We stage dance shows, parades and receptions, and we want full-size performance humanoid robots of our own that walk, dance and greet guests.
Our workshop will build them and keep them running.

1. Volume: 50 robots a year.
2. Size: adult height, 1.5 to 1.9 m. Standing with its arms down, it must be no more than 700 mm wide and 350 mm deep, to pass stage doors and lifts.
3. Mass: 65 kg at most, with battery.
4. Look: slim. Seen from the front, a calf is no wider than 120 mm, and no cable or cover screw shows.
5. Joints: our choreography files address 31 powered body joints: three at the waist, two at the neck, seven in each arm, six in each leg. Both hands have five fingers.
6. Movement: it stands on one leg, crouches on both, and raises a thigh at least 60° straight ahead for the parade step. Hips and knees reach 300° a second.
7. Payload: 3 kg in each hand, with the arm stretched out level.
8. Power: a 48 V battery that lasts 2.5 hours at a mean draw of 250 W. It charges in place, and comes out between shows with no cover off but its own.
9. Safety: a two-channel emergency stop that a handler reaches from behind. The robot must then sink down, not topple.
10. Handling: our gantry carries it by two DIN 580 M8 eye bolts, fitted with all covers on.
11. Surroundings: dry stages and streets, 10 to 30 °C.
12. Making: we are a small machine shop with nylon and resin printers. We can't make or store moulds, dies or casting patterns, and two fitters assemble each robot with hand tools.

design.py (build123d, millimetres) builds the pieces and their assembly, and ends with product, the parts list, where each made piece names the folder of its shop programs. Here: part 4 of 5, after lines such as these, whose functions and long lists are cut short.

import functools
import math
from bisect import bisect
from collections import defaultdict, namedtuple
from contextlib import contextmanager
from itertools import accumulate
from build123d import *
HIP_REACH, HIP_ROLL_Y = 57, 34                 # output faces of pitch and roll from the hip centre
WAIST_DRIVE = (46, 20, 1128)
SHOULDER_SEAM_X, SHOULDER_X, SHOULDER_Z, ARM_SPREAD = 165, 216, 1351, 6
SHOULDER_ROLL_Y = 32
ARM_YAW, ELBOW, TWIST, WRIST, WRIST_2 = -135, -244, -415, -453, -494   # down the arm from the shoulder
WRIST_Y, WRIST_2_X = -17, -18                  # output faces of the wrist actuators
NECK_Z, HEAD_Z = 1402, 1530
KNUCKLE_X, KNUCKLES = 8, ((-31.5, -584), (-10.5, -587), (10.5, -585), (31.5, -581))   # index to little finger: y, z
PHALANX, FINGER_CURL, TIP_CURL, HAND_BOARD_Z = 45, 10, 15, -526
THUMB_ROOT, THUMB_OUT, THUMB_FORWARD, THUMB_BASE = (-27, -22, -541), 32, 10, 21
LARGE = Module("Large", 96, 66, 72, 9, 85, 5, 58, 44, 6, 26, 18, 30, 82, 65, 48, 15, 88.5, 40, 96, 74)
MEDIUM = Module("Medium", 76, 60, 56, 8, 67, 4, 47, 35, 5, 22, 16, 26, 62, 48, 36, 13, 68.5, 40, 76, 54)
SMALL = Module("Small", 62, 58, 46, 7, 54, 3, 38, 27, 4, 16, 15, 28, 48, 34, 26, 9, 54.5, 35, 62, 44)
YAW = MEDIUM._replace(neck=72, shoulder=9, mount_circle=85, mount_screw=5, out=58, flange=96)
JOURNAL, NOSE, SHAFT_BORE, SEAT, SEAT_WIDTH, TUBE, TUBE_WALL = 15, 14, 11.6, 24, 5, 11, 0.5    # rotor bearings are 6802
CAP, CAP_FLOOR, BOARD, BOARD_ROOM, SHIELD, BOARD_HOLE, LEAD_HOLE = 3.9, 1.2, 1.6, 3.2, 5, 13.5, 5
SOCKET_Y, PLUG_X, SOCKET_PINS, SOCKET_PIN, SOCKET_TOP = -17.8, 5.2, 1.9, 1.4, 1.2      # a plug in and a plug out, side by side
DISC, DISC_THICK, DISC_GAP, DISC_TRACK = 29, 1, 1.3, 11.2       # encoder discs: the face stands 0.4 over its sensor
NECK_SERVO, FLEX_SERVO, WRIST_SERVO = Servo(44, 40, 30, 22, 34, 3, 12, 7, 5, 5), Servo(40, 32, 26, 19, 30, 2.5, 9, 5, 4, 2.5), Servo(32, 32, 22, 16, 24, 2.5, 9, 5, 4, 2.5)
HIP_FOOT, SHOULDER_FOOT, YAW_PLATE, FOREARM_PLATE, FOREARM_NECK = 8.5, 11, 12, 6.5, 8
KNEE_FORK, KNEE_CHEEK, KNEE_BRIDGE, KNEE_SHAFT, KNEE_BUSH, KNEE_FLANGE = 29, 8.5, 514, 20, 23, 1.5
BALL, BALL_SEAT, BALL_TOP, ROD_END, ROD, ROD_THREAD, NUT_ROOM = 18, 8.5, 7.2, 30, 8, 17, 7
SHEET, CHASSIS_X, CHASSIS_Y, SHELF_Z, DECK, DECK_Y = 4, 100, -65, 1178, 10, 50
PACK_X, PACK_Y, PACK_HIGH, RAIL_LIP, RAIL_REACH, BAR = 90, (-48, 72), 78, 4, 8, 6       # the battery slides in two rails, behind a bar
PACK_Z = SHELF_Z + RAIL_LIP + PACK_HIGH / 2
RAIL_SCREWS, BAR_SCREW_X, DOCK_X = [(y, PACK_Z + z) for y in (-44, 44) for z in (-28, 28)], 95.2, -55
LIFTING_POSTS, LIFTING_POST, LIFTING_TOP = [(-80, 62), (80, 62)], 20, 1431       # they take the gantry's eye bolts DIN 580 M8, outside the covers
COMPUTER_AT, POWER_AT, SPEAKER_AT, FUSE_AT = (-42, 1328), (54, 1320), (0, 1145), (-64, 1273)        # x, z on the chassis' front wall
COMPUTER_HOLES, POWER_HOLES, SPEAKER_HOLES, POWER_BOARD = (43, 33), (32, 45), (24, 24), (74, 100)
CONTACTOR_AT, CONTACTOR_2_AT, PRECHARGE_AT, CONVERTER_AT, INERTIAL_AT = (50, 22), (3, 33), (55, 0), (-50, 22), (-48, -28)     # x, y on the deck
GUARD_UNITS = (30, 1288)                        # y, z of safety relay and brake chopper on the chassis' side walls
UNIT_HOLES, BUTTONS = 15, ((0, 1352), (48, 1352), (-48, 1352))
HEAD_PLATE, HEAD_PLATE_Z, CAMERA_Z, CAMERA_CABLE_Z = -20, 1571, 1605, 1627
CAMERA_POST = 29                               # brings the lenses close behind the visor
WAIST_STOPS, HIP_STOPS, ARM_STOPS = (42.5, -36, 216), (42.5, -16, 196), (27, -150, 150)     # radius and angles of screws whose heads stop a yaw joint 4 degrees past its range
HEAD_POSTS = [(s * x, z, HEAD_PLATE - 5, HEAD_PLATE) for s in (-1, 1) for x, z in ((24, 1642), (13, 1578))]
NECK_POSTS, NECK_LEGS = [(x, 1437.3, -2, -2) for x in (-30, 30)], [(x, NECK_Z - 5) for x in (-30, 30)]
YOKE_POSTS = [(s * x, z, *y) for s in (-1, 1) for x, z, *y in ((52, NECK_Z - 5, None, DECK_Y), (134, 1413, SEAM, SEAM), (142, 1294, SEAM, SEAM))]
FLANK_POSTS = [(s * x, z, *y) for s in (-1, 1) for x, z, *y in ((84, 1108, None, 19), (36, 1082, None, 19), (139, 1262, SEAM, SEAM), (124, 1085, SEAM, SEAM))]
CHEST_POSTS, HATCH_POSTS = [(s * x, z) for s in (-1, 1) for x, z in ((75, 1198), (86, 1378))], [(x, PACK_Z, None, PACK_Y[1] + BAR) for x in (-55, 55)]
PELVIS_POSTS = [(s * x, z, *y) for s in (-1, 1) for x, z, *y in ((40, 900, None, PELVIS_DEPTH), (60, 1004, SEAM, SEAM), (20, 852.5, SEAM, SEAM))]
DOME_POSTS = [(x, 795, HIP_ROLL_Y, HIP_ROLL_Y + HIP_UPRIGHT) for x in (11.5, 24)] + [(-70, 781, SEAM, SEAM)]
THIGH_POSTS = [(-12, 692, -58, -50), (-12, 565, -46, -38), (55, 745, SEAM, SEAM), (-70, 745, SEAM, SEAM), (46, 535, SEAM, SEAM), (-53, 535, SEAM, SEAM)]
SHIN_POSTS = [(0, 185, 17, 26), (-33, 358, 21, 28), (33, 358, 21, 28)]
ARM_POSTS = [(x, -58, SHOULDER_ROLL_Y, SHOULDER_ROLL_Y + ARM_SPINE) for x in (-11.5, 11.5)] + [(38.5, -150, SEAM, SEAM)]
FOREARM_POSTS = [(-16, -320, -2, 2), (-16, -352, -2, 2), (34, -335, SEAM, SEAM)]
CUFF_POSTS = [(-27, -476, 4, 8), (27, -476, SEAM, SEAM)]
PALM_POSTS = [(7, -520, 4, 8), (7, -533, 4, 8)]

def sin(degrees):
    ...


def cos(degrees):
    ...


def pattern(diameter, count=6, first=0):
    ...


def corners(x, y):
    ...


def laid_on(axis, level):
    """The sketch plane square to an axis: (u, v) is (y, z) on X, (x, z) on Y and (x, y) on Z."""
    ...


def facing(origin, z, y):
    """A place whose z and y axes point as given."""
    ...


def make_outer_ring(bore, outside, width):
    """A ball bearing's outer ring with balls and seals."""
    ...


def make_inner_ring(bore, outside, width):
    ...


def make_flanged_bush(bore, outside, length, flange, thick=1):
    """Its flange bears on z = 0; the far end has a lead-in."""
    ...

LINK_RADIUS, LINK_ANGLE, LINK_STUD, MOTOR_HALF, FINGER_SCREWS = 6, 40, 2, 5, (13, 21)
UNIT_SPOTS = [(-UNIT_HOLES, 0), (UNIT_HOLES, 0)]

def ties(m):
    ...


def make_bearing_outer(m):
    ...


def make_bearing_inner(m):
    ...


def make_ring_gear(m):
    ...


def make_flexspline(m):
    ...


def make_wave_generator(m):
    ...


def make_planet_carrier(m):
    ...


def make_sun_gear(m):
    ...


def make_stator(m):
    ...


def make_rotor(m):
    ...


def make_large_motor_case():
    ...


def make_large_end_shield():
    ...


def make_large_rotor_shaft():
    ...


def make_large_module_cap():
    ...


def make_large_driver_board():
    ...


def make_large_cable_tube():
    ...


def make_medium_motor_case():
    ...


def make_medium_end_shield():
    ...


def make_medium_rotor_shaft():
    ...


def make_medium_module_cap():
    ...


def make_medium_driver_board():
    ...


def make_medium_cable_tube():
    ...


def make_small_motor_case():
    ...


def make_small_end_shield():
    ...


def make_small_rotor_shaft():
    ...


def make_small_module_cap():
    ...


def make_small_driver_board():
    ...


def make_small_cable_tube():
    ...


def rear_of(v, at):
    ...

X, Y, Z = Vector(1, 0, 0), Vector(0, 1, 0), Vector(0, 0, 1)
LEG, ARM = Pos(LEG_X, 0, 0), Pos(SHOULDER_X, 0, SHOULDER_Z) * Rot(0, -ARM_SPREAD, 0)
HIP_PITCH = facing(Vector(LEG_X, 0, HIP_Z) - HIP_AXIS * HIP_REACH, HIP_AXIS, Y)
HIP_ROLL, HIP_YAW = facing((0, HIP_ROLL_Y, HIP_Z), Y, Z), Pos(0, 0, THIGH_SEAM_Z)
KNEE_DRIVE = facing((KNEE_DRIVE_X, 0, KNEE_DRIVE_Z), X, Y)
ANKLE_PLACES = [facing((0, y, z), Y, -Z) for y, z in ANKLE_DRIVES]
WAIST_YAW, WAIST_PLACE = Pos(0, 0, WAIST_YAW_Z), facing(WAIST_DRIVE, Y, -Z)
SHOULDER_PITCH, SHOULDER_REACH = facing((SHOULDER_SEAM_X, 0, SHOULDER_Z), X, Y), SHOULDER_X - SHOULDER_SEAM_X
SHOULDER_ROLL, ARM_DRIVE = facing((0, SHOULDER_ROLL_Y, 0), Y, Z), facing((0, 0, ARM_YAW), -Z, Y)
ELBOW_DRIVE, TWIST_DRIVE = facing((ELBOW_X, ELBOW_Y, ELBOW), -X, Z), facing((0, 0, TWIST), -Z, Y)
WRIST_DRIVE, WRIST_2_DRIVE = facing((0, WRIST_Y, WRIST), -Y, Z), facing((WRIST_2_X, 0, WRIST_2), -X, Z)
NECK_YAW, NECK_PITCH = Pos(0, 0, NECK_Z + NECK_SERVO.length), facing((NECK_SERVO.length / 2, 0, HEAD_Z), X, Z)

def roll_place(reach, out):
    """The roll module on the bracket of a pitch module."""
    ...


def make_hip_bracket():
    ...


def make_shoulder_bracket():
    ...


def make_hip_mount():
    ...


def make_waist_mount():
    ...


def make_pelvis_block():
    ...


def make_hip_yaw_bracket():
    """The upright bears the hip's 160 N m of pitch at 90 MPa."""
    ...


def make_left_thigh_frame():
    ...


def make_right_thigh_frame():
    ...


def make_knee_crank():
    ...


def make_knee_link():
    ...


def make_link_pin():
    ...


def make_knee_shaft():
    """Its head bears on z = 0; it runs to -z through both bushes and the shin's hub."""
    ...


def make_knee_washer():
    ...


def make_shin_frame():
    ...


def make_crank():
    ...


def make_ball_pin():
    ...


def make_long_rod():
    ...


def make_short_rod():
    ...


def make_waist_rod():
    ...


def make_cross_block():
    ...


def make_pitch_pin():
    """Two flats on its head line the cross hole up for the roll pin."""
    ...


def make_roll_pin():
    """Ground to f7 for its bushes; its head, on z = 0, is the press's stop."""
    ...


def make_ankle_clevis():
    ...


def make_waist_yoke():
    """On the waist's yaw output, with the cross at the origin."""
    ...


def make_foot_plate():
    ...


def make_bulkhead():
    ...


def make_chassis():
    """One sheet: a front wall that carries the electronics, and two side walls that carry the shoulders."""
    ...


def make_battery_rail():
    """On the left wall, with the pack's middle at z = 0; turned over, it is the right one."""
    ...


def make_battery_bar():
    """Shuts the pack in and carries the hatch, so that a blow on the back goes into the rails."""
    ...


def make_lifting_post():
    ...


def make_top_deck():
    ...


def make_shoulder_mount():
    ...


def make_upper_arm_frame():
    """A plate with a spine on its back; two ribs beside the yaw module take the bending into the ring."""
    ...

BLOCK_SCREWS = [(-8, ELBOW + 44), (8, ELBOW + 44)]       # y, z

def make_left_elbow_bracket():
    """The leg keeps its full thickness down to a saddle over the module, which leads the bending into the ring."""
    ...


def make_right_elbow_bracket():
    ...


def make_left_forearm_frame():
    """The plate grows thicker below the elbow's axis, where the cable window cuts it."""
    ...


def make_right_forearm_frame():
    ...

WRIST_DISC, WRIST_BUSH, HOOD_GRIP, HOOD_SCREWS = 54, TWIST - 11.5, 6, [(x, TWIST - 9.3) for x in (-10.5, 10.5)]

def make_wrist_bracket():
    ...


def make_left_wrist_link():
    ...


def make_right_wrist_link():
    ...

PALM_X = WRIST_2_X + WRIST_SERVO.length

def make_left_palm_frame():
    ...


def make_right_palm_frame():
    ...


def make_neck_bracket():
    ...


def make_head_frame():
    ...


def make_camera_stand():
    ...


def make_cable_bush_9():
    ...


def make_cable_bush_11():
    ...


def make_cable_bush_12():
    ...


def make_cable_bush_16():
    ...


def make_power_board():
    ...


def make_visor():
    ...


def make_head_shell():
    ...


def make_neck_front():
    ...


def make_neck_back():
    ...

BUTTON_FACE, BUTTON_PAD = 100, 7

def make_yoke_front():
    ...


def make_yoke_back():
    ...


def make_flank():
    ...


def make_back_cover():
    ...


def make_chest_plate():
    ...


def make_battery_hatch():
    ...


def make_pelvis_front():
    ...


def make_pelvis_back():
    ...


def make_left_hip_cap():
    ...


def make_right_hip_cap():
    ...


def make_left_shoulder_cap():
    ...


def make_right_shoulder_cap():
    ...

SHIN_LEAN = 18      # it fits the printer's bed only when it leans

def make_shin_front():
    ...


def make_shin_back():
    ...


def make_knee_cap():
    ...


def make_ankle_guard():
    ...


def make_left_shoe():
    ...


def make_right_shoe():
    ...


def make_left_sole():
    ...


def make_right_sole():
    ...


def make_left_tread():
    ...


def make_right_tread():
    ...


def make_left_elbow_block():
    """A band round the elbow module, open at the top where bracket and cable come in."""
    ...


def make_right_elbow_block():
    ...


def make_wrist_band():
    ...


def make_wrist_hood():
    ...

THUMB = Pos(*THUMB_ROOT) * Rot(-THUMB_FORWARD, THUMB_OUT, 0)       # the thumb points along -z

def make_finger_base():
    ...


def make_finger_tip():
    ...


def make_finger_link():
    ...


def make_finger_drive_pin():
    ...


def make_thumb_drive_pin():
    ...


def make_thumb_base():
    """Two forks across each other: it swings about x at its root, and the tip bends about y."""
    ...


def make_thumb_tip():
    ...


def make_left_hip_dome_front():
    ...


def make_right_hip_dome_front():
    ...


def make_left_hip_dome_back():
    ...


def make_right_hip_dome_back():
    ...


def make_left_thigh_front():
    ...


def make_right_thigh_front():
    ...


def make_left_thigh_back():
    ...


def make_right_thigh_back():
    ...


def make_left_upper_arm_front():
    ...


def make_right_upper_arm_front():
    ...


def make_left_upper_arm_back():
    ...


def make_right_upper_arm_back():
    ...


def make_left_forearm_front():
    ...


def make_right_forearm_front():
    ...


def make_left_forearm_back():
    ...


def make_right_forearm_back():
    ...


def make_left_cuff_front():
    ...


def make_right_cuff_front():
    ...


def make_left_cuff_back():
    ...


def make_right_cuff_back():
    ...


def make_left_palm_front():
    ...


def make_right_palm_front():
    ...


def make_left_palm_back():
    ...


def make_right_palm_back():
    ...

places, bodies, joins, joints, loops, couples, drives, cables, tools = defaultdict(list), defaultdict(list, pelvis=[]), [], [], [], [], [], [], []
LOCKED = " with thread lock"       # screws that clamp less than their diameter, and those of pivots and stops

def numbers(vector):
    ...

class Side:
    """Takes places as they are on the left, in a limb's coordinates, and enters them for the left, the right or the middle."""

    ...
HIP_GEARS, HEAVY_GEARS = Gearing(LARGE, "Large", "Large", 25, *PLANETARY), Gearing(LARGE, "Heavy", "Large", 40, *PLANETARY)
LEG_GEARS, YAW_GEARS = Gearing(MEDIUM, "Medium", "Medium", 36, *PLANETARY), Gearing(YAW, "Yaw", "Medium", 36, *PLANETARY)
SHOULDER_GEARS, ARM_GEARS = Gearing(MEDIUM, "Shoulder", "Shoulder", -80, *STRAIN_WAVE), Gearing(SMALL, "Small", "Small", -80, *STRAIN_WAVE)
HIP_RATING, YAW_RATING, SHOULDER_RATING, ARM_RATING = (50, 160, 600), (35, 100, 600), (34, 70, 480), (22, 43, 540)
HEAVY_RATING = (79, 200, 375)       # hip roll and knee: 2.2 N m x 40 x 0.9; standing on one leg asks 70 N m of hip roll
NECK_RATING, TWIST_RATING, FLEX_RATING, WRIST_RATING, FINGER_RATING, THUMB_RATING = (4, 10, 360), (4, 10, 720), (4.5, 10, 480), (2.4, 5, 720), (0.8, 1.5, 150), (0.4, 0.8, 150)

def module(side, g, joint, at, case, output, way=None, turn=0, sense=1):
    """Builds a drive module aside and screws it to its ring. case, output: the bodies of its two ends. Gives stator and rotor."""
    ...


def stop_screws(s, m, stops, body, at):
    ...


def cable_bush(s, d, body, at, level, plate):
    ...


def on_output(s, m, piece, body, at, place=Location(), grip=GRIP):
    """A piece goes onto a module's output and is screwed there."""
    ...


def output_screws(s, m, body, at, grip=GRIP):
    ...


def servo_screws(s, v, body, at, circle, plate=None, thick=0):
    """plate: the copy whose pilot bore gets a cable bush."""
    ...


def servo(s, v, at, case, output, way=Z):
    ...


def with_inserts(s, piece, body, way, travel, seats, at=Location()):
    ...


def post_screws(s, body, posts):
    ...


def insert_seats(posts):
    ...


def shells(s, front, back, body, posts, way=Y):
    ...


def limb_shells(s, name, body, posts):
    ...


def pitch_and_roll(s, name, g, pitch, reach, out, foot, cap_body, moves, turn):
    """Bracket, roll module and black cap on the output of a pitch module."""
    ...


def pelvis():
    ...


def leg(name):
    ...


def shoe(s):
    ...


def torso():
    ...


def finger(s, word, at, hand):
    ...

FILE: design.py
def thumb(s, hand, palm):
    s, forward, base, tip = s.unmirrored(THUMB), X * s.sign, s("thumb"), s("thumb tip")
    root, joint = Rot(0, 0, 90), Pos(0, 0, -THUMB_BASE)
    swing = [s.copy("Thumb motor", root, hand), s.copy("Thumb motor output", root, base)]
    s.step(swing, -Z, 40)
    phalanx = s.put("Thumb base", base, -Z, 20)
    bend = [s.copy("Thumb motor", joint * Rot(0, 180, 0), tip), s.copy("Thumb motor output", joint, base)]
    for at, motor in ((root, swing), (joint, bend)):
        if motor is bend:
            s.step(bend, -Z, 20)
        s.within(at).put("Thumb drive pin", base, Y, 25, Rot(90, 0, 0), (phalanx, "glue"))
    s.put("Thumb tip", tip, -Z, 30, joint, (bend[0], "glue"))
    joins.append([swing[0], palm, "glue"])
    s.hinge("thumb swing", hand, base, (0, 0, 0), forward, [-25, 25])
    s.hinge("thumb tip", base, tip, joint.position, -Y, [0, 60])
    s.drive("thumb swing", swing, THUMB_RATING)
    s.drive("thumb tip", bend, THUMB_RATING)


def arm(name):
    s, v, f, w = Side(name, ARM), NECK_SERVO, FLEX_SERVO, WRIST_SERVO
    shoulder, upper, elbow, forearm, wrist, cuff, hand = (s(b) for b in ("shoulder", "upper arm", "elbow block", "forearm", "wrist", "cuff", "hand"))
    motor = pitch_and_roll(Side(name), "shoulder", SHOULDER_GEARS, SHOULDER_PITCH, SHOULDER_REACH, SHOULDER_ROLL_Y, SHOULDER_FOOT, shoulder, upper, -90 - ARM_SPREAD)
    s.hinge("shoulder roll", shoulder, upper, SHOULDER_ROLL.position, -Y, [-10 - ARM_SPREAD, 130 - ARM_SPREAD])
    s.drive("shoulder roll", motor, SHOULDER_RATING)
    with s.aside("upper arm with its module", Y, 100):
        s.put("Upper arm frame", upper)
        stop_screws(s, SMALL, ARM_STOPS, upper, ARM_DRIVE)
        s.drive("arm yaw", module(s, ARM_GEARS, "arm yaw", ARM_DRIVE, upper, elbow, [Z * -10.5, Y * -80], sense=-1), ARM_RATING)
    output_screws(s, MEDIUM, upper, SHOULDER_ROLL)
    s.hinge("arm yaw", upper, elbow, ARM_DRIVE.position, Z, [-90, 90])
    cable_bush(s, 11, elbow, ARM_DRIVE, 6, on_output(s, SMALL, s.own("elbow bracket"), elbow, ARM_DRIVE, grip=6))
    s.drive("elbow", module(s, ARM_GEARS, "elbow", ELBOW_DRIVE, elbow, forearm), ARM_RATING)
    s.put(s.own("elbow block"), elbow, X, 80)
    s.screws("Screw M3x10", elbow, Plane.YZ.offset(-16).location, BLOCK_SCREWS)
    s.hinge("elbow", elbow, forearm, ELBOW_DRIVE.position, -X, [0, 125])

    with s.aside("forearm with its actuator", -X, 80):
        bone = s.put(s.own("forearm frame"), forearm)
        twist = servo(s, v, TWIST_DRIVE, forearm, wrist)
        servo_screws(s, v, forearm, rear_of(v, TWIST_DRIVE), v.rear_circle, bone)
        s.put("Wrist band", forearm, -Z, 30, join=(twist[0], "glue"))
    output_screws(s, SMALL, forearm, ELBOW_DRIVE)
    bracket = s.put("Wrist bracket", wrist, -Z, 20)
    cable_bush(s, 9, wrist, facing((0, WRIST_Y + f.length, WRIST_BUSH), -Y, Z), 0, bracket)
    servo_screws(s, v, wrist, TWIST_DRIVE, v.out_circle, bracket)
    flex = servo(s, f, WRIST_DRIVE, wrist, cuff)
    servo_screws(s, f, wrist, rear_of(f, WRIST_DRIVE), f.rear_circle, bracket)
    s.put("Wrist hood", wrist, -Z, 70)
    s.screws("Screw M3x10", wrist, facing((0, WRIST_Y + f.length + f.plate + HOOD_GRIP, 0), Y, Z), HOOD_SCREWS)
    link = s.put(s.own("wrist link"), cuff, -Y, 50)
    servo_screws(s, f, cuff, WRIST_DRIVE, f.out_circle, link)
    with s.aside("hand", [X * 2, Z * -80]):
        frame = s.put(s.own("palm frame"), hand)
        s.put("Hand controller", hand, X, 10, facing((PALM_X + w.plate, 0, HAND_BOARD_Z), X, Z), (frame, "glue"))       # on foam tape
        for word, (y, z) in list(zip(("index finger", "middle finger", "ring finger", "little finger"), KNUCKLES))[::-1]:
            finger(s, word, Pos(KNUCKLE_X, y, z), hand)
        lean = servo(s, w, WRIST_2_DRIVE, hand, cuff)
        servo_screws(s, w, hand, rear_of(w, WRIST_2_DRIVE), w.rear_circle)
        thumb(s, hand, shells(s, s.own("palm front"), s.own("palm back"), hand, PALM_POSTS)[0])
    servo_screws(s, w, cuff, WRIST_2_DRIVE, w.out_circle, link)
    for joint, on, moves, at, span, by, rating in (("forearm twist", forearm, wrist, TWIST_DRIVE, 90, twist, TWIST_RATING), ("wrist flexion", wrist, cuff, WRIST_DRIVE, 45, flex, FLEX_RATING),
                                                   ("wrist deviation", cuff, hand, WRIST_2_DRIVE, 30, lean, WRIST_RATING)):
        s.within(at).hinge(joint, on, moves, (0, 0, 0), Z, [-span, span])
        s.drive(joint, by, rating)
    # With the hand level, the payload asks 3.3 N m of wrist flexion, or 2.1 N m of deviation
    tools.append({"on": frame, "at": numbers(s.point((0, 0, -565))), "payload_kg": 3})


def skin():
    for name in ("left", "right"):
        s = Side(name, LEG)
        shells(s, "Shin front", "Shin back", s("shin"), SHIN_POSTS)
        shoe(s)
        limb_shells(s, "thigh", s("thigh"), THIGH_POSTS)
        limb_shells(s, "hip dome", s("hip dome"), DOME_POSTS)
        s = Side(name, ARM)
        limb_shells(s, "cuff", s("cuff"), CUFF_POSTS)
        limb_shells(s, "forearm", s("forearm"), FOREARM_POSTS)
        limb_shells(s, "upper arm", s("upper arm"), ARM_POSTS)
    s = Side()
    shells(s, "Pelvis front", "Pelvis back", "pelvis", PELVIS_POSTS)
    shells(s, "Neck front", "Neck back", "torso", NECK_POSTS)
    s.screws("Screw M3x10", "torso", facing((0, DECK_Y + 4, 0), Y, Z), NECK_LEGS)
    for piece, posts in (("Yoke front", YOKE_POSTS), ("Flank", FLANK_POSTS)):
        with_inserts(s, piece, "torso", -Y, 150, insert_seats(posts))
    with_inserts(s, "Chest plate", "torso", -Y, 100, [facing((x, CHASSIS_Y - SHEET, z), Y, Z) for x, z in CHEST_POSTS])
    s.screws("Screw M3x10", "torso", facing((0, CHASSIS_Y, 0), Y, Z), CHEST_POSTS)
    s.put("Battery", "torso", Y, 140)
    s.put("Battery bar", "torso", Y, 40, facing((0, PACK_Y[1], PACK_Z), Y, Z))
    s.screws("Screw M4x16", "torso", facing((0, PACK_Y[1] + BAR, PACK_Z), Y, Z), [(-BAR_SCREW_X, 0), (BAR_SCREW_X, 0)])
    with s.aside("yoke back with buttons", Y, 150):
        s.put("Yoke back", "torso")
        for piece, (x, z) in zip(("Stop button", "Power switch", "Charging socket"), BUTTONS):
            s.put(piece, "torso", Y, 40, facing((x, BUTTON_FACE, z), Y, Z))
            s.put("Panel nut M16", "torso", -Y, 30, facing((x, BUTTON_FACE - BUTTON_PAD, z), -Y, Z))
    for spot in LIFTING_POSTS:
        s.screws("Lifting post", "torso", Pos(*spot, NECK_Z))       # with thread lock
    s.put("Back cover", "torso", Y, 150)
    post_screws(s, "torso", YOKE_POSTS + FLANK_POSTS)
    s.put("Battery hatch", "torso", Y, 50)
    post_screws(s, "torso", HATCH_POSTS)
    shells(s, "Visor", "Head shell", "head", HEAD_POSTS, Y + Z * 0.25)


def build():
    pelvis()
    for name in ("left", "right"):
        leg(name)
    torso()
    for name in ("left", "right"):
        arm(name)
    skin()
    wiring()


def copies(piece, shape):
    return [at * shape for at in places[piece]]


# ================================================================ cables
# A chain is five loose ETFE cores, 48 V out and back, the 48 V logic line and a CAN pair, which lie side by side through bends and slots; its cord has that thickness.
# Power cores: d 3, 2.5 mm2; d 2.5, 2 mm2; d 2, 1.2 mm2; d 1.6, 0.75 mm2; the others 0.25 mm2, 1.1 across. Both legs together fill 43% of the waist's tube.
# The main leads, d 5, are 10 mm2. The bought actuators and the camera have flying leads whose plugs pass their bores. Sleeves and ties are left off
# Each run: body, place, corners.
HERE, BEND, TUBE_LANE = Location(), 3.3, 2.5       # bend radius in diameters; a cable's way off the middle of a tube
HIP_CASE, SHOULDER_CASE = HIP_PITCH * roll_place(HIP_REACH, HIP_ROLL_Y), SHOULDER_PITCH * roll_place(SHOULDER_REACH, SHOULDER_ROLL_Y)
DOCK_TOP, CONTACTOR_FOOT, CONVERTER_FOOT, BOARD_FACE = PACK_Z + 12, NECK_Z - DECK - 34, NECK_Z - DECK - 16, CHASSIS_Y + 8 - SHEET + BOARD
PRECHARGE_FACE, CHAIN_PITCH, CHAIN_ROW, CAN_ROW = PRECHARGE_AT[1] - 11, 12.5, -28, -45
INLET_X, INLET_ROW, LOGIC_X, DOCK_Y, RELAY_FACE, CHOPPER_FACE = 8, 36, 20, -56.5, 22 - CHASSIS_X, CHASSIS_X - 28


def socket(m, d, side=1):
    """Where a lead leaves its plug on a module's rear: 1 the plug in, -1 the plug out."""
    return side * PLUG_X, SOCKET_Y, -m.length - SOCKET_TOP - d / 2


def into_tube(m, d, side=-1):
    return socket(m, d, side), (0, TUBE_LANE, socket(m, d)[2])


def chain_plug(k):
    return POWER_AT[0] - (k - 2) * CHAIN_PITCH, BOARD_FACE, POWER_AT[1] + CHAIN_ROW + 2.5


LEG_CABLES = [
    # hip pitch to hip roll
    (3, ("pelvis", HIP_PITCH, *into_tube(LARGE, 3)), ("hip", HIP_PITCH, (0, TUBE_LANE, 4.7), (0, HIP_ROLL_Y + socket(LARGE, 3)[2], 4.7)),
     ("hip", HIP_CASE, socket(LARGE, 3))),
    # hip roll to hip yaw
    (3, ("hip", HIP_CASE, *into_tube(LARGE, 3)), ("hip dome", LEG, (0, 41, 859), (0, 41, 792), (0, -1, 792)), ("thigh", LEG * HIP_YAW, *into_tube(MEDIUM, 3, 1)[::-1])),
    # hip yaw to knee
    (3, ("thigh", LEG * HIP_YAW, socket(MEDIUM, 3, -1)), ("thigh", LEG, (-68, -14, 706)), ("thigh", LEG * KNEE_DRIVE, socket(LARGE, 3, -1))),
    # knee to the ankle, with a loop behind the knee
    (2.5, ("thigh", LEG * KNEE_DRIVE, socket(LARGE, 2.5)), ("thigh", LEG, (-62.5, 7.5, 611), (-60.5, 8, 587), (-16, 20, 553.5), (-22.5, 33, 490)),
     ("shin", LEG, (-21.5, 41, 437), (-22.5, 4.5, 410.5), (-22.5, -20.5, 385), (-2, -37, 361.5)), ("shin", LEG * ANKLE_PLACES[0], socket(MEDIUM, 2.5))),
    # upper to lower ankle module
    (2.5, ("shin", LEG * ANKLE_PLACES[0], socket(MEDIUM, 2.5, -1)), ("shin", LEG, (5, -34, 316), (4, -42, 289)), ("shin", LEG * ANKLE_PLACES[1], socket(MEDIUM, 2.5, -1))),
]
ARM_CABLES = [
    # shoulder pitch to roll
    (2.5, ("torso", SHOULDER_PITCH, *into_tube(MEDIUM, 2.5)), ("shoulder", SHOULDER_PITCH, (0, TUBE_LANE, 7), (0, SHOULDER_ROLL_Y + socket(MEDIUM, 2.5)[2], 7)),
     ("shoulder", SHOULDER_CASE, socket(MEDIUM, 2.5))),
    # shoulder roll to arm yaw
    (2.5, ("shoulder", SHOULDER_CASE, *into_tube(MEDIUM, 2.5)), ("upper arm", ARM, (0, 37, 3), (0, 37, -52), (0, 14, -56), (0, 0, -72)),
     ("upper arm", ARM * ARM_DRIVE, socket(SMALL, 2.5))),
    # arm yaw to elbow
    (2.5, ("upper arm", ARM * ARM_DRIVE, *into_tube(SMALL, 2.5)), ("elbow block", ARM, (0, -3, -155), (27, 0, -200), (30, 3, -235), (33, 2, -257)),
     ("elbow block", ARM * ELBOW_DRIVE, socket(SMALL, 2.5))),
    # elbow to forearm twist
    (2, ("elbow block", ARM * ELBOW_DRIVE, *into_tube(SMALL, 2)),
     ("forearm", ARM, (-36, -8, -242), (-38, -8, -271), (-26, 5, -287), (-12, 8, -300), (2, 6, -335), (0, 0, -360)),
     ("forearm", ARM * TWIST_DRIVE, (0, 0, 4 - NECK_SERVO.length))),
    # twist to wrist flexion
    (1.6, ("forearm", ARM * TWIST_DRIVE, (0, 0, 6 - NECK_SERVO.length)), ("wrist", ARM, (0, 0, WRIST_BUSH), (0, 24, WRIST_BUSH), (0, 24, WRIST)),
     ("wrist", ARM * WRIST_DRIVE, (0, 0, 4 - FLEX_SERVO.length))),
    # flexion to deviation
    (1.6, ("wrist", ARM * WRIST_DRIVE, (0, 0, 6 - FLEX_SERVO.length)), ("cuff", ARM, (0, -24, WRIST), (-14, -26, -471), (-24, -22, -482), (-26, 0, -494)),
     ("hand", ARM * WRIST_2_DRIVE, (0, 0, 6 - WRIST_SERVO.length))),
    # deviation to the hand controller
    (1.6, ("hand", ARM * WRIST_2_DRIVE, (0, 0, 4 - WRIST_SERVO.length)), ("hand", ARM, (18, 0, -492), (17, 0, -506), (21, 0, -511), (20, 0, HAND_BOARD_Z + 10))),
    # index finger
    (1, ("hand", ARM, (19.5, -12, -533), (22, -30, -535), (11, -32, -538), (10, -31.5, KNUCKLES[0][1] + 41))),
    # middle finger
    (1, ("hand", ARM, (19.5, -10, HAND_BOARD_Z - 10), (21, -10, -542), (10, -10, -542), (9, -10.5, KNUCKLES[1][1] + 41))),
    # ring finger
    (1, ("hand", ARM, (19.5, 10, HAND_BOARD_Z - 10), (21, 10, -543), (9, 10, -541), (8, 10.5, KNUCKLES[2][1] + 41))),
    # little finger
    (1, ("hand", ARM, (19.5, 12, -531), (21, 30, -533), (12, 31, -535), (12, 31.5, KNUCKLES[3][1] + 41))),
    # thumb swing
    (1, ("hand", ARM, (19.5, -12, -522), (21, -24, -523), (12, -26, -527), (-1, -20, -526), (-5, -15, -512)), ("hand", ARM * THUMB, (0, 0, 33), (0, 0, 26))),
    # thumb tip
    (1, ("hand", ARM, (19.5, -12, -518), (21, -21, -514), (8, -18, -513)), ("hand", ARM * THUMB, (0, 6, 33), (0, 6, 6)),
     ("thumb", ARM * THUMB, (0, 6, -8), (0, 4, 5 - THUMB_BASE))),
]
TRUNK_CABLES = [
    # battery plus to second contactor
    (5, ("torso", HERE, (-37, DOCK_Y, DOCK_TOP), (-37, DOCK_Y, 1270), (-30, -15, 1270), (-5, 33, 1320), (-5, 33, CONTACTOR_FOOT))),
    # second to first contactor
    (5, ("torso", HERE, (11, 33, CONTACTOR_FOOT), (11, 33, 1336), (58, 22, 1336), (58, 22, CONTACTOR_FOOT))),
    # first contactor to power board
    (5, ("torso", HERE, (42, 22, CONTACTOR_FOOT), (42, 22, 1336), (45, -18, 1336), (46, -34, 1356), (POWER_AT[0] - INLET_X, BOARD_FACE, POWER_AT[1] + INLET_ROW))),
    # battery minus to power board
    (5, ("torso", HERE, (DOCK_X + 22, DOCK_Y, PACK_Z + 4), (-12, DOCK_Y, PACK_Z + 4), (-6, DOCK_Y, 1271), (2, -18, 1271), (64, -6, 1310), (62, -26, 1356),
         (POWER_AT[0] + INLET_X, BOARD_FACE, POWER_AT[1] + INLET_ROW))),
    # power board to brake chopper
    (5, ("torso", HERE, (POWER_AT[0] + INLET_X, BOARD_FACE, POWER_AT[1] + INLET_ROW + 4), (70, -20, 1356), (84, -8, 1326), (86, 18, 1326), (86, 26, GUARD_UNITS[1] + 18))),
    # charging socket to battery
    (3, ("torso", HERE, (-48, BUTTON_FACE - 26, 1352), (-48, 56, 1352), (-48, 52, 1266), (-46, -20, 1264), (-44, -53, 1263), (-44, -53, DOCK_TOP))),
    # battery's CAN to the computer
    (2.5, ("torso", HERE, (-50, -53, DOCK_TOP), (-50, -53, 1256), (-50, -45, 1268), (-50, -45, 1289))),
    # battery plus to logic fuse
    (3, ("torso", HERE, (-72, DOCK_Y, DOCK_TOP), (-72, DOCK_Y, FUSE_AT[1] - 9))),
    # logic fuse to power switch
    (3, ("torso", HERE, (-58, CHASSIS_Y + 14, FUSE_AT[1]), (-58, -25, 1275), (20, 50, 1296), (48, 54, 1352), (48, BUTTON_FACE - 26, 1352))),
    # power switch to converter
    (3, ("torso", HERE, (44, BUTTON_FACE - 26, 1349), (40, 58, 1345), (0, 44, 1336), (-36, 30, 1350), (-36, 30, CONVERTER_FOOT))),
    # the converter's 48 V terminal to the logic line on the power board
    (2.5, ("torso", HERE, (-30, 8, CONVERTER_FOOT), (-30, 8, 1345), (34, -22, 1284), (34, -34, 1275), (POWER_AT[0] - LOGIC_X, BOARD_FACE, POWER_AT[1] + CAN_ROW))),
    # battery minus to converter
    (3, ("torso", HERE, (-62, -53, DOCK_TOP), (-62, -53, 1255), (-62, -44, 1266), (-62, 20, 1268), (-58, 20, CONVERTER_FOOT))),
    # converter to computer
    (3, ("torso", HERE, (-70, 10, CONVERTER_FOOT), (-70, 10, 1350), (-70, CHASSIS_Y + 32, 1350))),
    # converter to safety relay
    (2.5, ("torso", HERE, (-66, 36, CONVERTER_FOOT), (-66, 36, 1298), (RELAY_FACE, 36, 1298))),
    # stop button's two channels to safety relay
    (2.5, ("torso", HERE, (0, BUTTON_FACE - 26, 1354), (0, 58, 1354), (-30, 46, 1310), (-56, 44, 1284), (RELAY_FACE, 44, 1284))),
    # safety relay to computer: stop and reset
    (2.5, ("torso", HERE, (RELAY_FACE, 12, 1298), (-66, 12, 1298), (-66, -12, 1310), (-66, CHASSIS_Y + 32, 1310))),
    # safety relay to second contactor: coil and mirror contact
    (2.5, ("torso", HERE, (RELAY_FACE, 28, 1290), (-40, 28, 1290), (3, 22, 1348), (3, 22, CONTACTOR_FOOT))),
    # safety relay to precharge unit, with the first contactor's mirror contact
    (2.5, ("torso", HERE, (-88, 12, GUARD_UNITS[1] + 18), (-88, 12, 1366), (-60, -22, 1370), (52, -24, 1370), (52, -24, 1409), (52, PRECHARGE_FACE, 1409))),
    # precharge unit to the first contactor's coil, mirror contact and two terminals
    (2.5, ("torso", HERE, (62, PRECHARGE_FACE, 1409), (62, -25, 1409), (62, -25, 1368), (62, 4, 1368))),
    # CAN from the computer to the five chains
    (3, ("torso", HERE, (7, -48, 1305), (18, -46, 1305), (22, -34, 1276), (54, -32, 1275), (POWER_AT[0], BOARD_FACE, POWER_AT[1] + CAN_ROW))),
    # computer to loudspeaker
    (2.5, ("torso", HERE, (-22, -52, 1289), (-22, -61, 1262), (-18, -62, 1215), (-10, -76, 1195), (-10, -76, 1174))),
    # computer to inertial unit
    (2.5, ("torso", HERE, (0, -44, 1367), (0, -44, 1378), (42, -28, 1380), (40, -28, 1408), (0, -32, 1408), (-29, -28, 1408))),
    # left leg
    (3, ("torso", HERE, chain_plug(1), (67, -38, 1294), (60, -42, 1268), (40, -55, 1255), (14, -55, 1180), (14, -50, 1085), (17, -26, 1050)),
     ("waist", HERE, (16, -8, 1022), (2, -1, 1014)), ("pelvis", HERE, (2, -1, 930)), ("pelvis", HIP_PITCH, socket(LARGE, 3))),
    # right leg, by the waist yaw module
    (3, ("torso", HERE, chain_plug(3), (41.5, -38, 1294), (34, -42, 1268), (14, -55, 1255), (-14, -55, 1180), (-14, -50, 1085), (-17, -26, 1050)),
     ("waist", HERE, (-16, -8, 1022), (1, 2, 1014.5)), ("pelvis", WAIST_YAW, (-2, 2, socket(MEDIUM, 3)[2]), socket(MEDIUM, 3))),
    # waist yaw to right hip
    (3, ("pelvis", WAIST_YAW, socket(MEDIUM, 3, -1)), ("pelvis", HERE, (-17, -17, 938), (-23, -17.8, 925))),
    # waist
    (3, ("torso", HERE, chain_plug(2), (54, -38, 1294), (48, -41, 1268), (44, -54, 1249), (48, -54, 1175)), ("torso", WAIST_PLACE, socket(MEDIUM, 3))),
    # left to right waist module
    (3, ("torso", WAIST_PLACE, socket(MEDIUM, 3, -1)), ("torso", Pos(-2 * WAIST_DRIVE[0], 0, 0) * WAIST_PLACE, socket(MEDIUM, 3))),
    # left arm
    (2.5, ("torso", HERE, chain_plug(0), (79, -30, 1294), (88, -16, 1330), (99, -14, 1339)), ("torso", SHOULDER_PITCH, socket(MEDIUM, 2.5))),
    # right arm
    (2.5, ("torso", HERE, chain_plug(4), (29, -20, 1294), (-80, -16, 1310), (-99, -14, 1336), (-102.5, -14, SHOULDER_Z - 4))),
    # left shoulder to neck yaw
    (2, ("torso", SHOULDER_PITCH, socket(MEDIUM, 2)), ("torso", HERE, (98, -12, 1367), (80, -8, 1378), (-1, 0, 1378)), ("torso", NECK_YAW, (1.6, 0, 4 - NECK_SERVO.length))),
    # neck yaw to neck pitch
    (2, ("torso", NECK_YAW, (1.6, 0, 6 - NECK_SERVO.length)), ("neck", HERE, (-1, 0, 1462), (-14, 2, 1480), (-33, 2, 1485), (-33, -1, 1530)),
     ("neck", NECK_PITCH, (1.6, 0, 4 - NECK_SERVO.length))),
    # computer to camera
    (2.5, ("torso", HERE, (-12, -44, 1367), (-12, -42, 1381), (-1, -3, 1376)), ("neck", HERE, (-2, 2, 1459), (-17, -2, 1476), (-35, -2, 1483), (-36, -3, 1530)),
     ("head", HERE, (34, 2, 1530), (34, -2, 1600), (30, 8, 1636), (0, -8, 1628), (0, -38 - CAMERA_POST, 1628), (0, -38 - CAMERA_POST, CAMERA_Z + 12.5))),
]


def cable(s, d, *runs):
    """Rounds the corners, and enters where each bend begins, turns and ends."""
    way = [(body if body in bodies else s(body), s.within(at).point(p)) for body, at, *points in runs for p in points]
    through = []
    for k, (body, here) in enumerate(way):
        back, on = ((way[j + 1][1] - way[j][1]).normalized() for j in (max(k - 1, 0), min(k, len(way) - 2)))
        turn = back.get_angle(on) / 2
        reach, middle = BEND * d * sin(turn) / cos(turn), [(here + (on - back).normalized() * BEND * d * (1 / cos(turn) - 1), (back + on).normalized())] if turn > 25 else []
        for point, heading in [(here - back * reach, back), *middle, (here + on * reach, on)]:
            if not through or (point - Vector(through[-1][1])).length > 1.5 or k == len(way) - 1 and point != Vector(through[-1][1]):
                through.append([body, numbers(point), numbers(heading)])
    cables.append({"d": d, "finish": "black rubber", "through": through})


def wiring():
    for name, table in (("", TRUNK_CABLES), ("left", LEG_CABLES + ARM_CABLES), ("right", LEG_CABLES + ARM_CABLES)):
        for entry in table:
            cable(Side(name), *entry)


FIST = {"index finger": 28, "middle finger": 36, "ring finger": 50, "little finger": 62, "thumb swing": 20, "thumb tip": 10}
OPEN_ARM = {"shoulder pitch": 15, "shoulder roll": 55, "arm yaw": 30, "elbow": 35, "forearm twist": 50, "wrist flexion": -20}
RAISED_ARM = {"shoulder pitch": 125, "shoulder roll": 25, "elbow": 50, "forearm twist": -60, "wrist deviation": 20}
GUARD_ARM = {"shoulder pitch": -20, "shoulder roll": 45, "arm yaw": -20, "elbow": 100, "wrist flexion": 25, **FIST}
BOWING_ARM = {"shoulder pitch": 45, "shoulder roll": 15, "arm yaw": -55, "elbow": 80}
KNEE_UP = {"hip pitch": 60, "knee": 88, "ankle pitch": -40}
LEG_OUT = {"hip pitch": 22, "hip roll": 18, "hip yaw": 20, "knee": 30, "ankle pitch": -13, "ankle roll": 18}


def pose(seconds, left=(), right=(), trunk=(), sense=1):
    """All driven joints move; those not named go back to 0. sense -1 mirrors the pose."""
    move = {drive["joint"]: 0 for drive in drives}
    for name, angles in zip(("left", "right")[::sense], (left, right)):
        move.update({f"{name} {joint}": angle for joint, angle in dict(angles).items()})
    move.update({joint: angle * (1 if "pitch" in joint else sense) for joint, angle in dict(trunk).items()})
    return {"move": move, "seconds": seconds}


def show():
    steps = [step for sense in (1, -1) for step in (
        pose(0.9, KNEE_UP | GUARD_ARM, RAISED_ARM, {"waist yaw": 25, "neck yaw": -35, "neck pitch": -12}, sense),
        pose(0.8, LEG_OUT | RAISED_ARM, OPEN_ARM, {"waist yaw": -15, "waist roll": -10, "neck yaw": 40}, sense))]
    return [pose(0.7, OPEN_ARM, OPEN_ARM), *steps, pose(1, OPEN_ARM, BOWING_ARM, {"waist pitch": 25, "neck pitch": 22}), pose(0.9)]


# ================================================================ the pieces
PITCH = {2: 0.4, 2.5: 0.45, 3: 0.5, 4: 0.7, 5: 0.8, 6: 1, 8: 1.25, 10: 1.5, 16: 1}
pieces = {}


def made(material, finish, *names):
    pieces.update({name: {"folder": name.lower().replace(" ", "_"), "material": material, "finish": finish} for name in names})


def bought(name, what, grams=0, material="steel", finish="steel", threads=()):
    pieces[name] = {"bought": what, "grams": grams, "material": material, "finish": finish} if grams else {"bought": what}
    if threads:
        pieces[name]["threads"] = threads


def thread(d, start, end, spots=((0, 0),), axis="Z", male=False):
    return [{"male": male, "d": d, "pitch": PITCH[d], "from": numbers(laid_on(axis, start).from_local_coords(spot)), "to": numbers(laid_on(axis, end).from_local_coords(spot))} for spot in spots]

def pairs(*names):
    return [f"{side} {name}" for name in names for side in ("Left", "Right")]


def sizes(*names):
    return [f"{m.name} {name}" for m in (LARGE, MEDIUM, SMALL) for name in names]


def list_made():
    made("aluminium 7075-T6", "black anodised aluminium", "Pelvis block", "Hip mount", "Waist mount", "Hip bracket", "Hip yaw bracket", "Knee crank", "Shin frame", "Crank",
         "Ankle clevis", "Foot plate", "Waist yoke", "Bulkhead", "Top deck", "Shoulder mount", "Shoulder bracket", "Upper arm frame", "Wrist bracket", "Neck bracket", "Head frame",
         *pairs("thigh frame", "elbow bracket", "forearm frame", "wrist link", "palm frame"))
    made("aluminium 6061-T6", "black anodised aluminium", "Battery rail", "Battery bar", *sizes("motor case", "end shield", "module cap"))
    made("aluminium 5052-H32", "aluminium", "Chassis")
    made("alloy steel 42CrMo4", "blackened steel", "Cross block", "Pitch pin", "Roll pin", "Ball pin", "Link pin", "Knee link", "Lifting post", "Knee shaft", "Long rod", "Short rod", "Waist rod", *sizes("rotor shaft"))
    made("stainless steel 304", "stainless steel", "Knee washer", "Finger link", "Finger drive pin", "Thumb drive pin", *sizes("cable tube"))
    made("FR4", "green plastic", "Power board", *sizes("driver board"))
    made("rubber", "black rubber", *pairs("tread"))
    made("PA12", "black plastic", "Camera stand", *(f"Cable bush {d}" for d in (9, 11, 12, 16)))
    made("acetal (POM)", "white plastic", "Tube bush")
    made("silicone", "grey rubber", "Large thermal pad", "Medium thermal pad")       # gap filler sheet, 3 W/m K
    made("resin", "smoked black plastic", "Visor")       # clear resin, polished on both faces and tinted; the camera is calibrated through it
    made("PA12", "gloss black paint", "Head shell", "Neck front", "Neck back", "Yoke front", "Yoke back", "Flank", "Back cover", "Pelvis front", "Pelvis back", "Ankle guard", "Wrist band",
         "Wrist hood", *pairs("hip cap", "shoulder cap", "sole"))
    made("PA12", "gloss white paint", "Chest plate", "Battery hatch", "Shin front", "Shin back", "Knee cap", "Finger base", "Finger tip", "Thumb base", "Thumb tip", *pairs("shoe", "elbow block"),
         *pairs(*(f"{limb} {side}" for limb in ("hip dome", "thigh", "upper arm", "forearm", "cuff", "palm") for side in ("front", "back"))))


def list_bought():
    for g, rated, peak, rpm, stator, rotor in ((HIP_GEARS, 2.2, 7, 2500, 250, 170), (LEG_GEARS, 1.1, 3.1, 3600, 130, 78), (SHOULDER_GEARS, 1.1, 3.1, 6400, 130, 78), (ARM_GEARS, 0.37, 0.9, 7200, 70, 26)):
        m = g.module
        kit = f"frameless brushless motor {m.stator} x {m.stack}, 48 V, with thermistor, {rated} N m rated, {peak} N m peak, {rpm} rpm"
        bought(f"{g.motor} stator", kit, stator, "steel", "copper")
        bought(f"{g.motor} rotor", kit, rotor)
    for g, kind, rating, grams in ((HIP_GEARS, "compound planetary", HIP_RATING, (310, 180, 255, 290, 5)), (LEG_GEARS, "compound planetary", YAW_RATING, (172, 115, 160, 108, 5)),
                                   (HEAVY_GEARS, "compound planetary", HEAVY_RATING, (310, 180, 255, 290, 5)), (YAW_GEARS, "compound planetary", YAW_RATING, (270, 185, 160, 135, 5)),
                                   (SHOULDER_GEARS, "size 20 strain wave", SHOULDER_RATING, (172, 115, 160, 31, 78)), (ARM_GEARS, "size 17 strain wave", ARM_RATING, (116, 75, 143, 26, 55))):
        m = g.module
        unit = f"{kind} reducer {abs(g.ratio)}:1 with crossed roller output bearing and lip seal, {rating[0]} N m rated, {rating[1]} N m peak" + ", 700 N m static tilting moment" * (m.flange == LARGE.flange)
        tapped = (thread(m.mount_screw, -m.shoulder, -m.race, pattern(m.mount_circle)), thread(m.out_screw, 0, -9, pattern(m.out_circle)), thread(3, -m.gears, 9 - m.gears, ties(m)), (), ())
        for part, weight, threads in zip(("output bearing outer ring", "output bearing inner ring", g.fixed, g.output, g.input), grams, tapped):
            bought(f"{g.name} {part}", unit, weight, threads=threads)
    for kind, v, rating, case, output in (("Neck and twist", NECK_SERVO, NECK_RATING, 235, 45), ("Flexion", FLEX_SERVO, FLEX_RATING, 170, 34), ("Wrist", WRIST_SERVO, WRIST_RATING, 105, 24)):
        unit = f"hollow strain wave servo actuator {v.d} x {v.length}, 48 V, with driver and absolute encoder, {rating[0]} N m rated, {rating[1]} N m peak"
        bought(f"{kind} actuator case", unit, case, "aluminium", "black anodised aluminium", thread(v.screw, -v.length, 7 - v.length, pattern(v.rear_circle, 4, 45)))
        bought(f"{kind} actuator output", unit, output, threads=thread(v.screw, 0, -7, pattern(v.out_circle, 4, 45)))
    for kind, rating, case, output, threads in (("Finger", FINGER_RATING, 24, 2, thread(2, 6, 1, [(0, z) for z in FINGER_SCREWS], "X")), ("Thumb", THUMB_RATING, 12, 1, ())):
        unit = f"{kind.lower()} servo motor with worm gear, 12 V, with encoder and hollow hexagon output, {rating[0]} N m rated"
        bought(f"{kind} motor", unit, case, threads=threads)
        bought(f"{kind} motor output", unit, output)
    for ring in ("outer", "inner"):
        bought(f"Rotor bearing {ring} ring", "BEARING 6802")
    # The field of poles this fine is gone 3 mm from the disc, so that neither sensor sees the other's
    for kind, bore in (("Rotor", JOURNAL), ("Output", TUBE)):
        bought(f"{kind} encoder disc", f"magnetic nonius disc {bore} x {DISC} on a steel hub, 32 and 31 pole pairs of 1.28 mm, for an absolute encoder", 5, finish="dark grey plastic")
    for part, grams in (("socket", 2), ("plug", 1)):
        bought(f"Driver {part}", "keyed double socket with its latching plugs, for 48 V at 30 A, logic line and CAN", grams, "PA6", "black plastic")
    bought("Rod end", "rod end M6 female, 18 mm ball with 10 mm bore, wide angle", 18, threads=thread(6, ROD_END, ROD_END - 12, axis="Y"))
    bought("Rod end ball", "rod end M6 female, 18 mm ball with 10 mm bore, wide angle", 14)
    for name, size, grams in (("Roll", "8 x 10 x 9 with flange 15", 2), ("Link", "16 x 18 x 8", 3), ("Knee", "20 x 23 x 10 with flange 30", 11), ("Pitch", "12 x 14 x 7 with flange 20", 3)):
        bought(f"{name} bush", f"plain bearing bush {size}, bronze backed, PTFE lined", grams, "bronze", "bronze")
    bought("Battery", "lithium-ion battery pack 48 V 14 Ah in its case, with protection board, thermistor, CAN, charge input, 60 A fuse and blind-mate plug", 3700, "PC-ABS V0", "black plastic")
    for name, unit, grams, spots in (("Computer", "embedded computer 12 V 25 W with heat sink, fan, radio and seven CAN FD ports", 290, corners(*COMPUTER_HOLES)),
                                     ("Loudspeaker", "boxed loudspeaker 4 ohm 10 W", 120, corners(*SPEAKER_HOLES)), ("Stereo camera", "stereo depth camera, USB, 5 V 3 W", 75, UNIT_SPOTS),
                                     ("Contactor", "DC contactor 48 V 100 A, 12 V coil, with mirror contact", 150, UNIT_SPOTS), ("Converter", "DC-DC converter 48 V to 12 V 10 A", 110, UNIT_SPOTS),
                                     ("Precharge unit", "precharge module 48 V with 5 A fuse, 4.7 ohm resistor, relay and a coil output that closes at 95% of the voltage", 25, UNIT_SPOTS),
                                     ("Safety relay", "two-channel safety relay 12 V with an instant and two 3 s delayed contacts, and monitored reset", 60, UNIT_SPOTS),
                                     ("Brake chopper", "brake chopper 56 V with 2 ohm resistor, 1 kJ a pulse", 110, UNIT_SPOTS),
                                     ("Battery dock", "floating blind-mate socket, two 80 A contacts and six for charge, logic and CAN", 35, UNIT_SPOTS),
                                     ("Logic fuse", "fuse holder with blade fuse 5 A 58 V", 15, UNIT_SPOTS), ("Inertial unit", "inertial measurement unit, CAN, 12 V 0.5 W", 20, UNIT_SPOTS)):
        bought(name, unit, grams, "aluminium", "dark grey paint", thread(3, 0, 8, spots))
    bought("Hand controller", "six-channel motor controller module, 48 V in, 12 V 1 A a channel, CAN", 6, "FR4", "black plastic")
    bought("Stop button", "emergency stop button 16 mm, two channels", 25, "PA6", "red plastic", thread(16, 0, -14, male=True))
    bought("Power switch", "push-button switch 16 mm, latching, 48 V 5 A", 15, threads=thread(16, 0, -14, male=True))
    bought("Charging socket", "keyed panel socket 16 mm with cap, 60 V 10 A", 15, threads=thread(16, 0, -14, male=True))
    bought("Panel nut M16", "panel nut M16x1", 3, threads=thread(16, 0, 3))
    bought("Tie screw M3x40", "button head socket screw M3 x 40, class 10.9", 2, threads=thread(3, -22, -40, male=True))
    for name, standard in (("E-clip", "DIN6799 9"), ("Chassis dowel", "ISO2338 6x12"), ("Set screw M4x5" + LOCKED, "ISO4026 M4x5"), ("Finger pin", "ISO2338 3x16"), ("Finger stud", "ISO2338 2x10"), ("Jam nut M6", "ISO4035 M6"),
                           ("Insert M3", "INSERT M3x5"), ("Clinch nut M5", "CLINCH M5"), ("Standoff M3x8", "STANDOFF M3x8")):
        bought(name, standard)
    for name in places:
        if "crew M" in name and name not in pieces:
            bought(name, ("ISO4762 " if name.startswith("Screw") else "ISO7380 ") + name.removesuffix(LOCKED).split()[-1])


if __name__ == "__main__":
    build()
    assembly = Compound(children=[
        *copies("Pelvis block", make_pelvis_block()),  # Pelvis block
        *copies("Hip mount", make_hip_mount()),  # Hip mount
        *copies("Waist mount", make_waist_mount()),  # Waist mount
        *copies("Hip bracket", make_hip_bracket()),  # Hip bracket
        *copies("Hip yaw bracket", make_hip_yaw_bracket()),  # Hip yaw bracket
        *copies("Left thigh frame", make_left_thigh_frame()),  # Left thigh frame
        *copies("Right thigh frame", make_right_thigh_frame()),  # Right thigh frame
        *copies("Knee crank", make_knee_crank()),  # Knee crank
        *copies("Knee link", make_knee_link()),  # Knee link
        *copies("Shin frame", make_shin_frame()),  # Shin frame
        *copies("Crank", make_crank()),  # Crank
        *copies("Ankle clevis", make_ankle_clevis()),  # Ankle clevis
        *copies("Foot plate", make_foot_plate()),  # Foot plate
        *copies("Waist yoke", make_waist_yoke()),  # Waist yoke
        *copies("Bulkhead", make_bulkhead()),  # Bulkhead
        *copies("Top deck", make_top_deck()),  # Top deck
        *copies("Shoulder mount", make_shoulder_mount()),  # Shoulder mount
        *copies("Shoulder bracket", make_shoulder_bracket()),  # Shoulder bracket
        *copies("Upper arm frame", make_upper_arm_frame()),  # Upper arm frame
        *copies("Left elbow bracket", make_left_elbow_bracket()),  # Left elbow bracket
        *copies("Right elbow bracket", make_right_elbow_bracket()),  # Right elbow bracket
        *copies("Left forearm frame", make_left_forearm_frame()),  # Left forearm frame
        *copies("Right forearm frame", make_right_forearm_frame()),  # Right forearm frame
        *copies("Wrist bracket", make_wrist_bracket()),  # Wrist bracket
        *copies("Left wrist link", make_left_wrist_link()),  # Left wrist link
        *copies("Right wrist link", make_right_wrist_link()),  # Right wrist link
        *copies("Left palm frame", make_left_palm_frame()),  # Left palm frame
        *copies("Right palm frame", make_right_palm_frame()),  # Right palm frame
        *copies("Neck bracket", make_neck_bracket()),  # Neck bracket
        *copies("Head frame", make_head_frame()),  # Head frame
        *copies("Chassis", make_chassis()),  # Chassis
        *copies("Cross block", make_cross_block()),  # Cross block
        *copies("Pitch pin", make_pitch_pin()),  # Pitch pin
        *copies("Link pin", make_link_pin()),  # Link pin
        *copies("Roll pin", make_roll_pin()),  # Roll pin
        *copies("Ball pin", make_ball_pin()),  # Ball pin
        *copies("Lifting post", make_lifting_post()),  # Lifting post
        *copies("Battery rail", make_battery_rail()),  # Battery rail
        *copies("Battery bar", make_battery_bar()),  # Battery bar
        *copies("Camera stand", make_camera_stand()),  # Camera stand
        *copies("Knee shaft", make_knee_shaft()),  # Knee shaft
        *copies("Knee washer", make_knee_washer()),  # Knee washer
        *copies("Long rod", make_long_rod()),  # Long rod
        *copies("Short rod", make_short_rod()),  # Short rod
        *copies("Waist rod", make_waist_rod()),  # Waist rod
        *copies("Finger link", make_finger_link()),  # Finger link
        *copies("Finger drive pin", make_finger_drive_pin()),  # Finger drive pin
        *copies("Thumb drive pin", make_thumb_drive_pin()),  # Thumb drive pin
        *copies("Cable bush 9", make_cable_bush_9()),  # Cable bush 9
        *copies("Cable bush 11", make_cable_bush_11()),  # Cable bush 11
        *copies("Cable bush 12", make_cable_bush_12()),  # Cable bush 12
        *copies("Cable bush 16", make_cable_bush_16()),  # Cable bush 16
        *copies("Power board", make_power_board()),  # Power board
        *copies("Left tread", make_left_tread()),  # Left tread
        *copies("Right tread", make_right_tread()),  # Right tread
        *copies("Large motor case", make_large_motor_case()),  # Large motor case
        *copies("Large end shield", make_large_end_shield()),  # Large end shield
        *copies("Large rotor shaft", make_large_rotor_shaft()),  # Large rotor shaft
        *copies("Large module cap", make_large_module_cap()),  # Large module cap
        *copies("Large driver board", make_large_driver_board()),  # Large driver board
        *copies("Large cable tube", make_large_cable_tube()),  # Large cable tube
        *copies("Medium motor case", make_medium_motor_case()),  # Medium motor case
        *copies("Medium end shield", make_medium_end_shield()),  # Medium end shield
        *copies("Medium rotor shaft", make_medium_rotor_shaft()),  # Medium rotor shaft
        *copies("Medium module cap", make_medium_module_cap()),  # Medium module cap
        *copies("Medium driver board", make_medium_driver_board()),  # Medium driver board
        *copies("Medium cable tube", make_medium_cable_tube()),  # Medium cable tube
        *copies("Small motor case", make_small_motor_case()),  # Small motor case
        *copies("Small end shield", make_small_end_shield()),  # Small end shield
        *copies("Small rotor shaft", make_small_rotor_shaft()),  # Small rotor shaft
        *copies("Small module cap", make_small_module_cap()),  # Small module cap
        *copies("Small driver board", make_small_driver_board()),  # Small driver board
        *copies("Small cable tube", make_small_cable_tube()),  # Small cable tube
        *copies("Visor", make_visor()),  # Visor
        *copies("Head shell", make_head_shell()),  # Head shell
        *copies("Neck front", make_neck_front()),  # Neck front
        *copies("Neck back", make_neck_back()),  # Neck back
        *copies("Yoke front", make_yoke_front()),  # Yoke front
        *copies("Yoke back", make_yoke_back()),  # Yoke back
        *copies("Flank", make_flank()),  # Flank
        *copies("Back cover", make_back_cover()),  # Back cover
        *copies("Pelvis front", make_pelvis_front()),  # Pelvis front
        *copies("Pelvis back", make_pelvis_back()),  # Pelvis back
        *copies("Left hip cap", make_left_hip_cap()),  # Left hip cap
        *copies("Right hip cap", make_right_hip_cap()),  # Right hip cap
        *copies("Left shoulder cap", make_left_shoulder_cap()),  # Left shoulder cap
        *copies("Right shoulder cap", make_right_shoulder_cap()),  # Right shoulder cap
        *copies("Left sole", make_left_sole()),  # Left sole
        *copies("Right sole", make_right_sole()),  # Right sole
        *copies("Ankle guard", make_ankle_guard()),  # Ankle guard
        *copies("Wrist band", make_wrist_band()),  # Wrist band
        *copies("Wrist hood", make_wrist_hood()),  # Wrist hood
        *copies("Chest plate", make_chest_plate()),  # Chest plate
        *copies("Battery hatch", make_battery_hatch()),  # Battery hatch
        *copies("Shin front", Rot(-SHIN_LEAN, 0, 0) * make_shin_front()),  # Shin front
        *copies("Shin back", make_shin_back()),  # Shin back
        *copies("Knee cap", make_knee_cap()),  # Knee cap
        *copies("Left shoe", make_left_shoe()),  # Left shoe
        *copies("Right shoe", make_right_shoe()),  # Right shoe
        *copies("Left elbow block", make_left_elbow_block()),  # Left elbow block
        *copies("Right elbow block", make_right_elbow_block()),  # Right elbow block
        *copies("Left hip dome front", make_left_hip_dome_front()),  # Left hip dome front
        *copies("Right hip dome front", make_right_hip_dome_front()),  # Right hip dome front
        *copies("Left hip dome back", make_left_hip_dome_back()),  # Left hip dome back
        *copies("Right hip dome back", make_right_hip_dome_back()),  # Right hip dome back
        *copies("Left thigh front", make_left_thigh_front()),  # Left thigh front
        *copies("Right thigh front", make_right_thigh_front()),  # Right thigh front
        *copies("Left thigh back", make_left_thigh_back()),  # Left thigh back
        *copies("Right thigh back", make_right_thigh_back()),  # Right thigh back
        *copies("Left upper arm front", make_left_upper_arm_front()),  # Left upper arm front
        *copies("Right upper arm front", make_right_upper_arm_front()),  # Right upper arm front
        *copies("Left upper arm back", make_left_upper_arm_back()),  # Left upper arm back
        *copies("Right upper arm back", make_right_upper_arm_back()),  # Right upper arm back
        *copies("Left forearm front", make_left_forearm_front()),  # Left forearm front
        *copies("Right forearm front", make_right_forearm_front()),  # Right forearm front
        *copies("Left forearm back", make_left_forearm_back()),  # Left forearm back
        *copies("Right forearm back", make_right_forearm_back()),  # Right forearm back
        *copies("Left cuff front", make_left_cuff_front()),  # Left cuff front
        *copies("Right cuff front", make_right_cuff_front()),  # Right cuff front
        *copies("Left cuff back", make_left_cuff_back()),  # Left cuff back
        *copies("Right cuff back", make_right_cuff_back()),  # Right cuff back
        *copies("Left palm front", make_left_palm_front()),  # Left palm front
        *copies("Right palm front", make_right_palm_front()),  # Right palm front
        *copies("Left palm back", make_left_palm_back()),  # Left palm back
        *copies("Right palm back", make_right_palm_back()),  # Right palm back
        *copies("Finger base", make_finger_base()),  # Finger base
        *copies("Finger tip", make_finger_tip()),  # Finger tip
        *copies("Thumb base", make_thumb_base()),  # Thumb base
        *copies("Thumb tip", make_thumb_tip()),  # Thumb tip
        *copies("Large stator", make_stator(LARGE)),  # Large stator
        *copies("Large rotor", make_rotor(LARGE)),  # Large rotor
        *copies("Medium stator", make_stator(MEDIUM)),  # Medium stator
        *copies("Medium rotor", make_rotor(MEDIUM)),  # Medium rotor
        *copies("Shoulder stator", make_stator(MEDIUM)),  # Shoulder stator
        *copies("Shoulder rotor", make_rotor(MEDIUM)),  # Shoulder rotor
        *copies("Heavy output bearing outer ring", make_bearing_outer(LARGE)),  # Heavy output bearing outer ring
        *copies("Heavy output bearing inner ring", make_bearing_inner(LARGE)),  # Heavy output bearing inner ring
        *copies("Heavy ring gear", make_ring_gear(LARGE)),  # Heavy ring gear
        *copies("Heavy planet carrier", make_planet_carrier(LARGE)),  # Heavy planet carrier
        *copies("Heavy sun gear", make_sun_gear(LARGE)),  # Heavy sun gear
        *copies("Yaw output bearing outer ring", make_bearing_outer(YAW)),  # Yaw output bearing outer ring
        *copies("Yaw output bearing inner ring", make_bearing_inner(YAW)),  # Yaw output bearing inner ring
        *copies("Yaw ring gear", make_ring_gear(YAW)),  # Yaw ring gear
        *copies("Yaw planet carrier", make_planet_carrier(YAW)),  # Yaw planet carrier
        *copies("Yaw sun gear", make_sun_gear(YAW)),  # Yaw sun gear
        *copies("Small stator", make_stator(SMALL)),  # Small stator
        *copies("Small rotor", make_rotor(SMALL)),  # Small rotor
        *copies("Large output bearing outer ring", make_bearing_outer(LARGE)),  # Large output bearing outer ring
        *copies("Large output bearing inner ring", make_bearing_inner(LARGE)),  # Large output bearing inner ring
        *copies("Large ring gear", make_ring_gear(LARGE)),  # Large ring gear
        *copies("Large planet carrier", make_planet_carrier(LARGE)),  # Large planet carrier
        *copies("Large sun gear", make_sun_gear(LARGE)),  # Large sun gear
        *copies("Medium output bearing outer ring", make_bearing_outer(MEDIUM)),  # Medium output bearing outer ring
        *copies("Medium output bearing inner ring", make_bearing_inner(MEDIUM)),  # Medium output bearing inner ring
        *copies("Medium ring gear", make_ring_gear(MEDIUM)),  # Medium ring gear
        *copies("Medium planet carrier", make_planet_carrier(MEDIUM)),  # Medium planet carrier
        *copies("Medium sun gear", make_sun_gear(MEDIUM)),  # Medium sun gear
        *copies("Shoulder output bearing outer ring", make_bearing_outer(MEDIUM)),  # Shoulder output bearing outer ring
        *copies("Shoulder output bearing inner ring", make_bearing_inner(MEDIUM)),  # Shoulder output bearing inner ring
        *copies("Shoulder circular spline", make_ring_gear(MEDIUM)),  # Shoulder circular spline
        *copies("Shoulder flexspline", make_flexspline(MEDIUM)),  # Shoulder flexspline
        *copies("Shoulder wave generator", make_wave_generator(MEDIUM)),  # Shoulder wave generator
        *copies("Small output bearing outer ring", make_bearing_outer(SMALL)),  # Small output bearing outer ring
        *copies("Small output bearing inner ring", make_bearing_inner(SMALL)),  # Small output bearing inner ring
        *copies("Small circular spline", make_ring_gear(SMALL)),  # Small circular spline
        *copies("Small flexspline", make_flexspline(SMALL)),  # Small flexspline
        *copies("Small wave generator", make_wave_generator(SMALL)),  # Small wave generator
        *copies("Rotor bearing outer ring", make_outer_ring(JOURNAL, SEAT, SEAT_WIDTH)),  # Rotor bearing outer ring
        *copies("Rotor bearing inner ring", make_inner_ring(JOURNAL, SEAT, SEAT_WIDTH)),  # Rotor bearing inner ring
        *copies("Knee bush", make_flanged_bush(KNEE_SHAFT, KNEE_BUSH, KNEE_CHEEK, 30, KNEE_FLANGE)),  # Knee bush
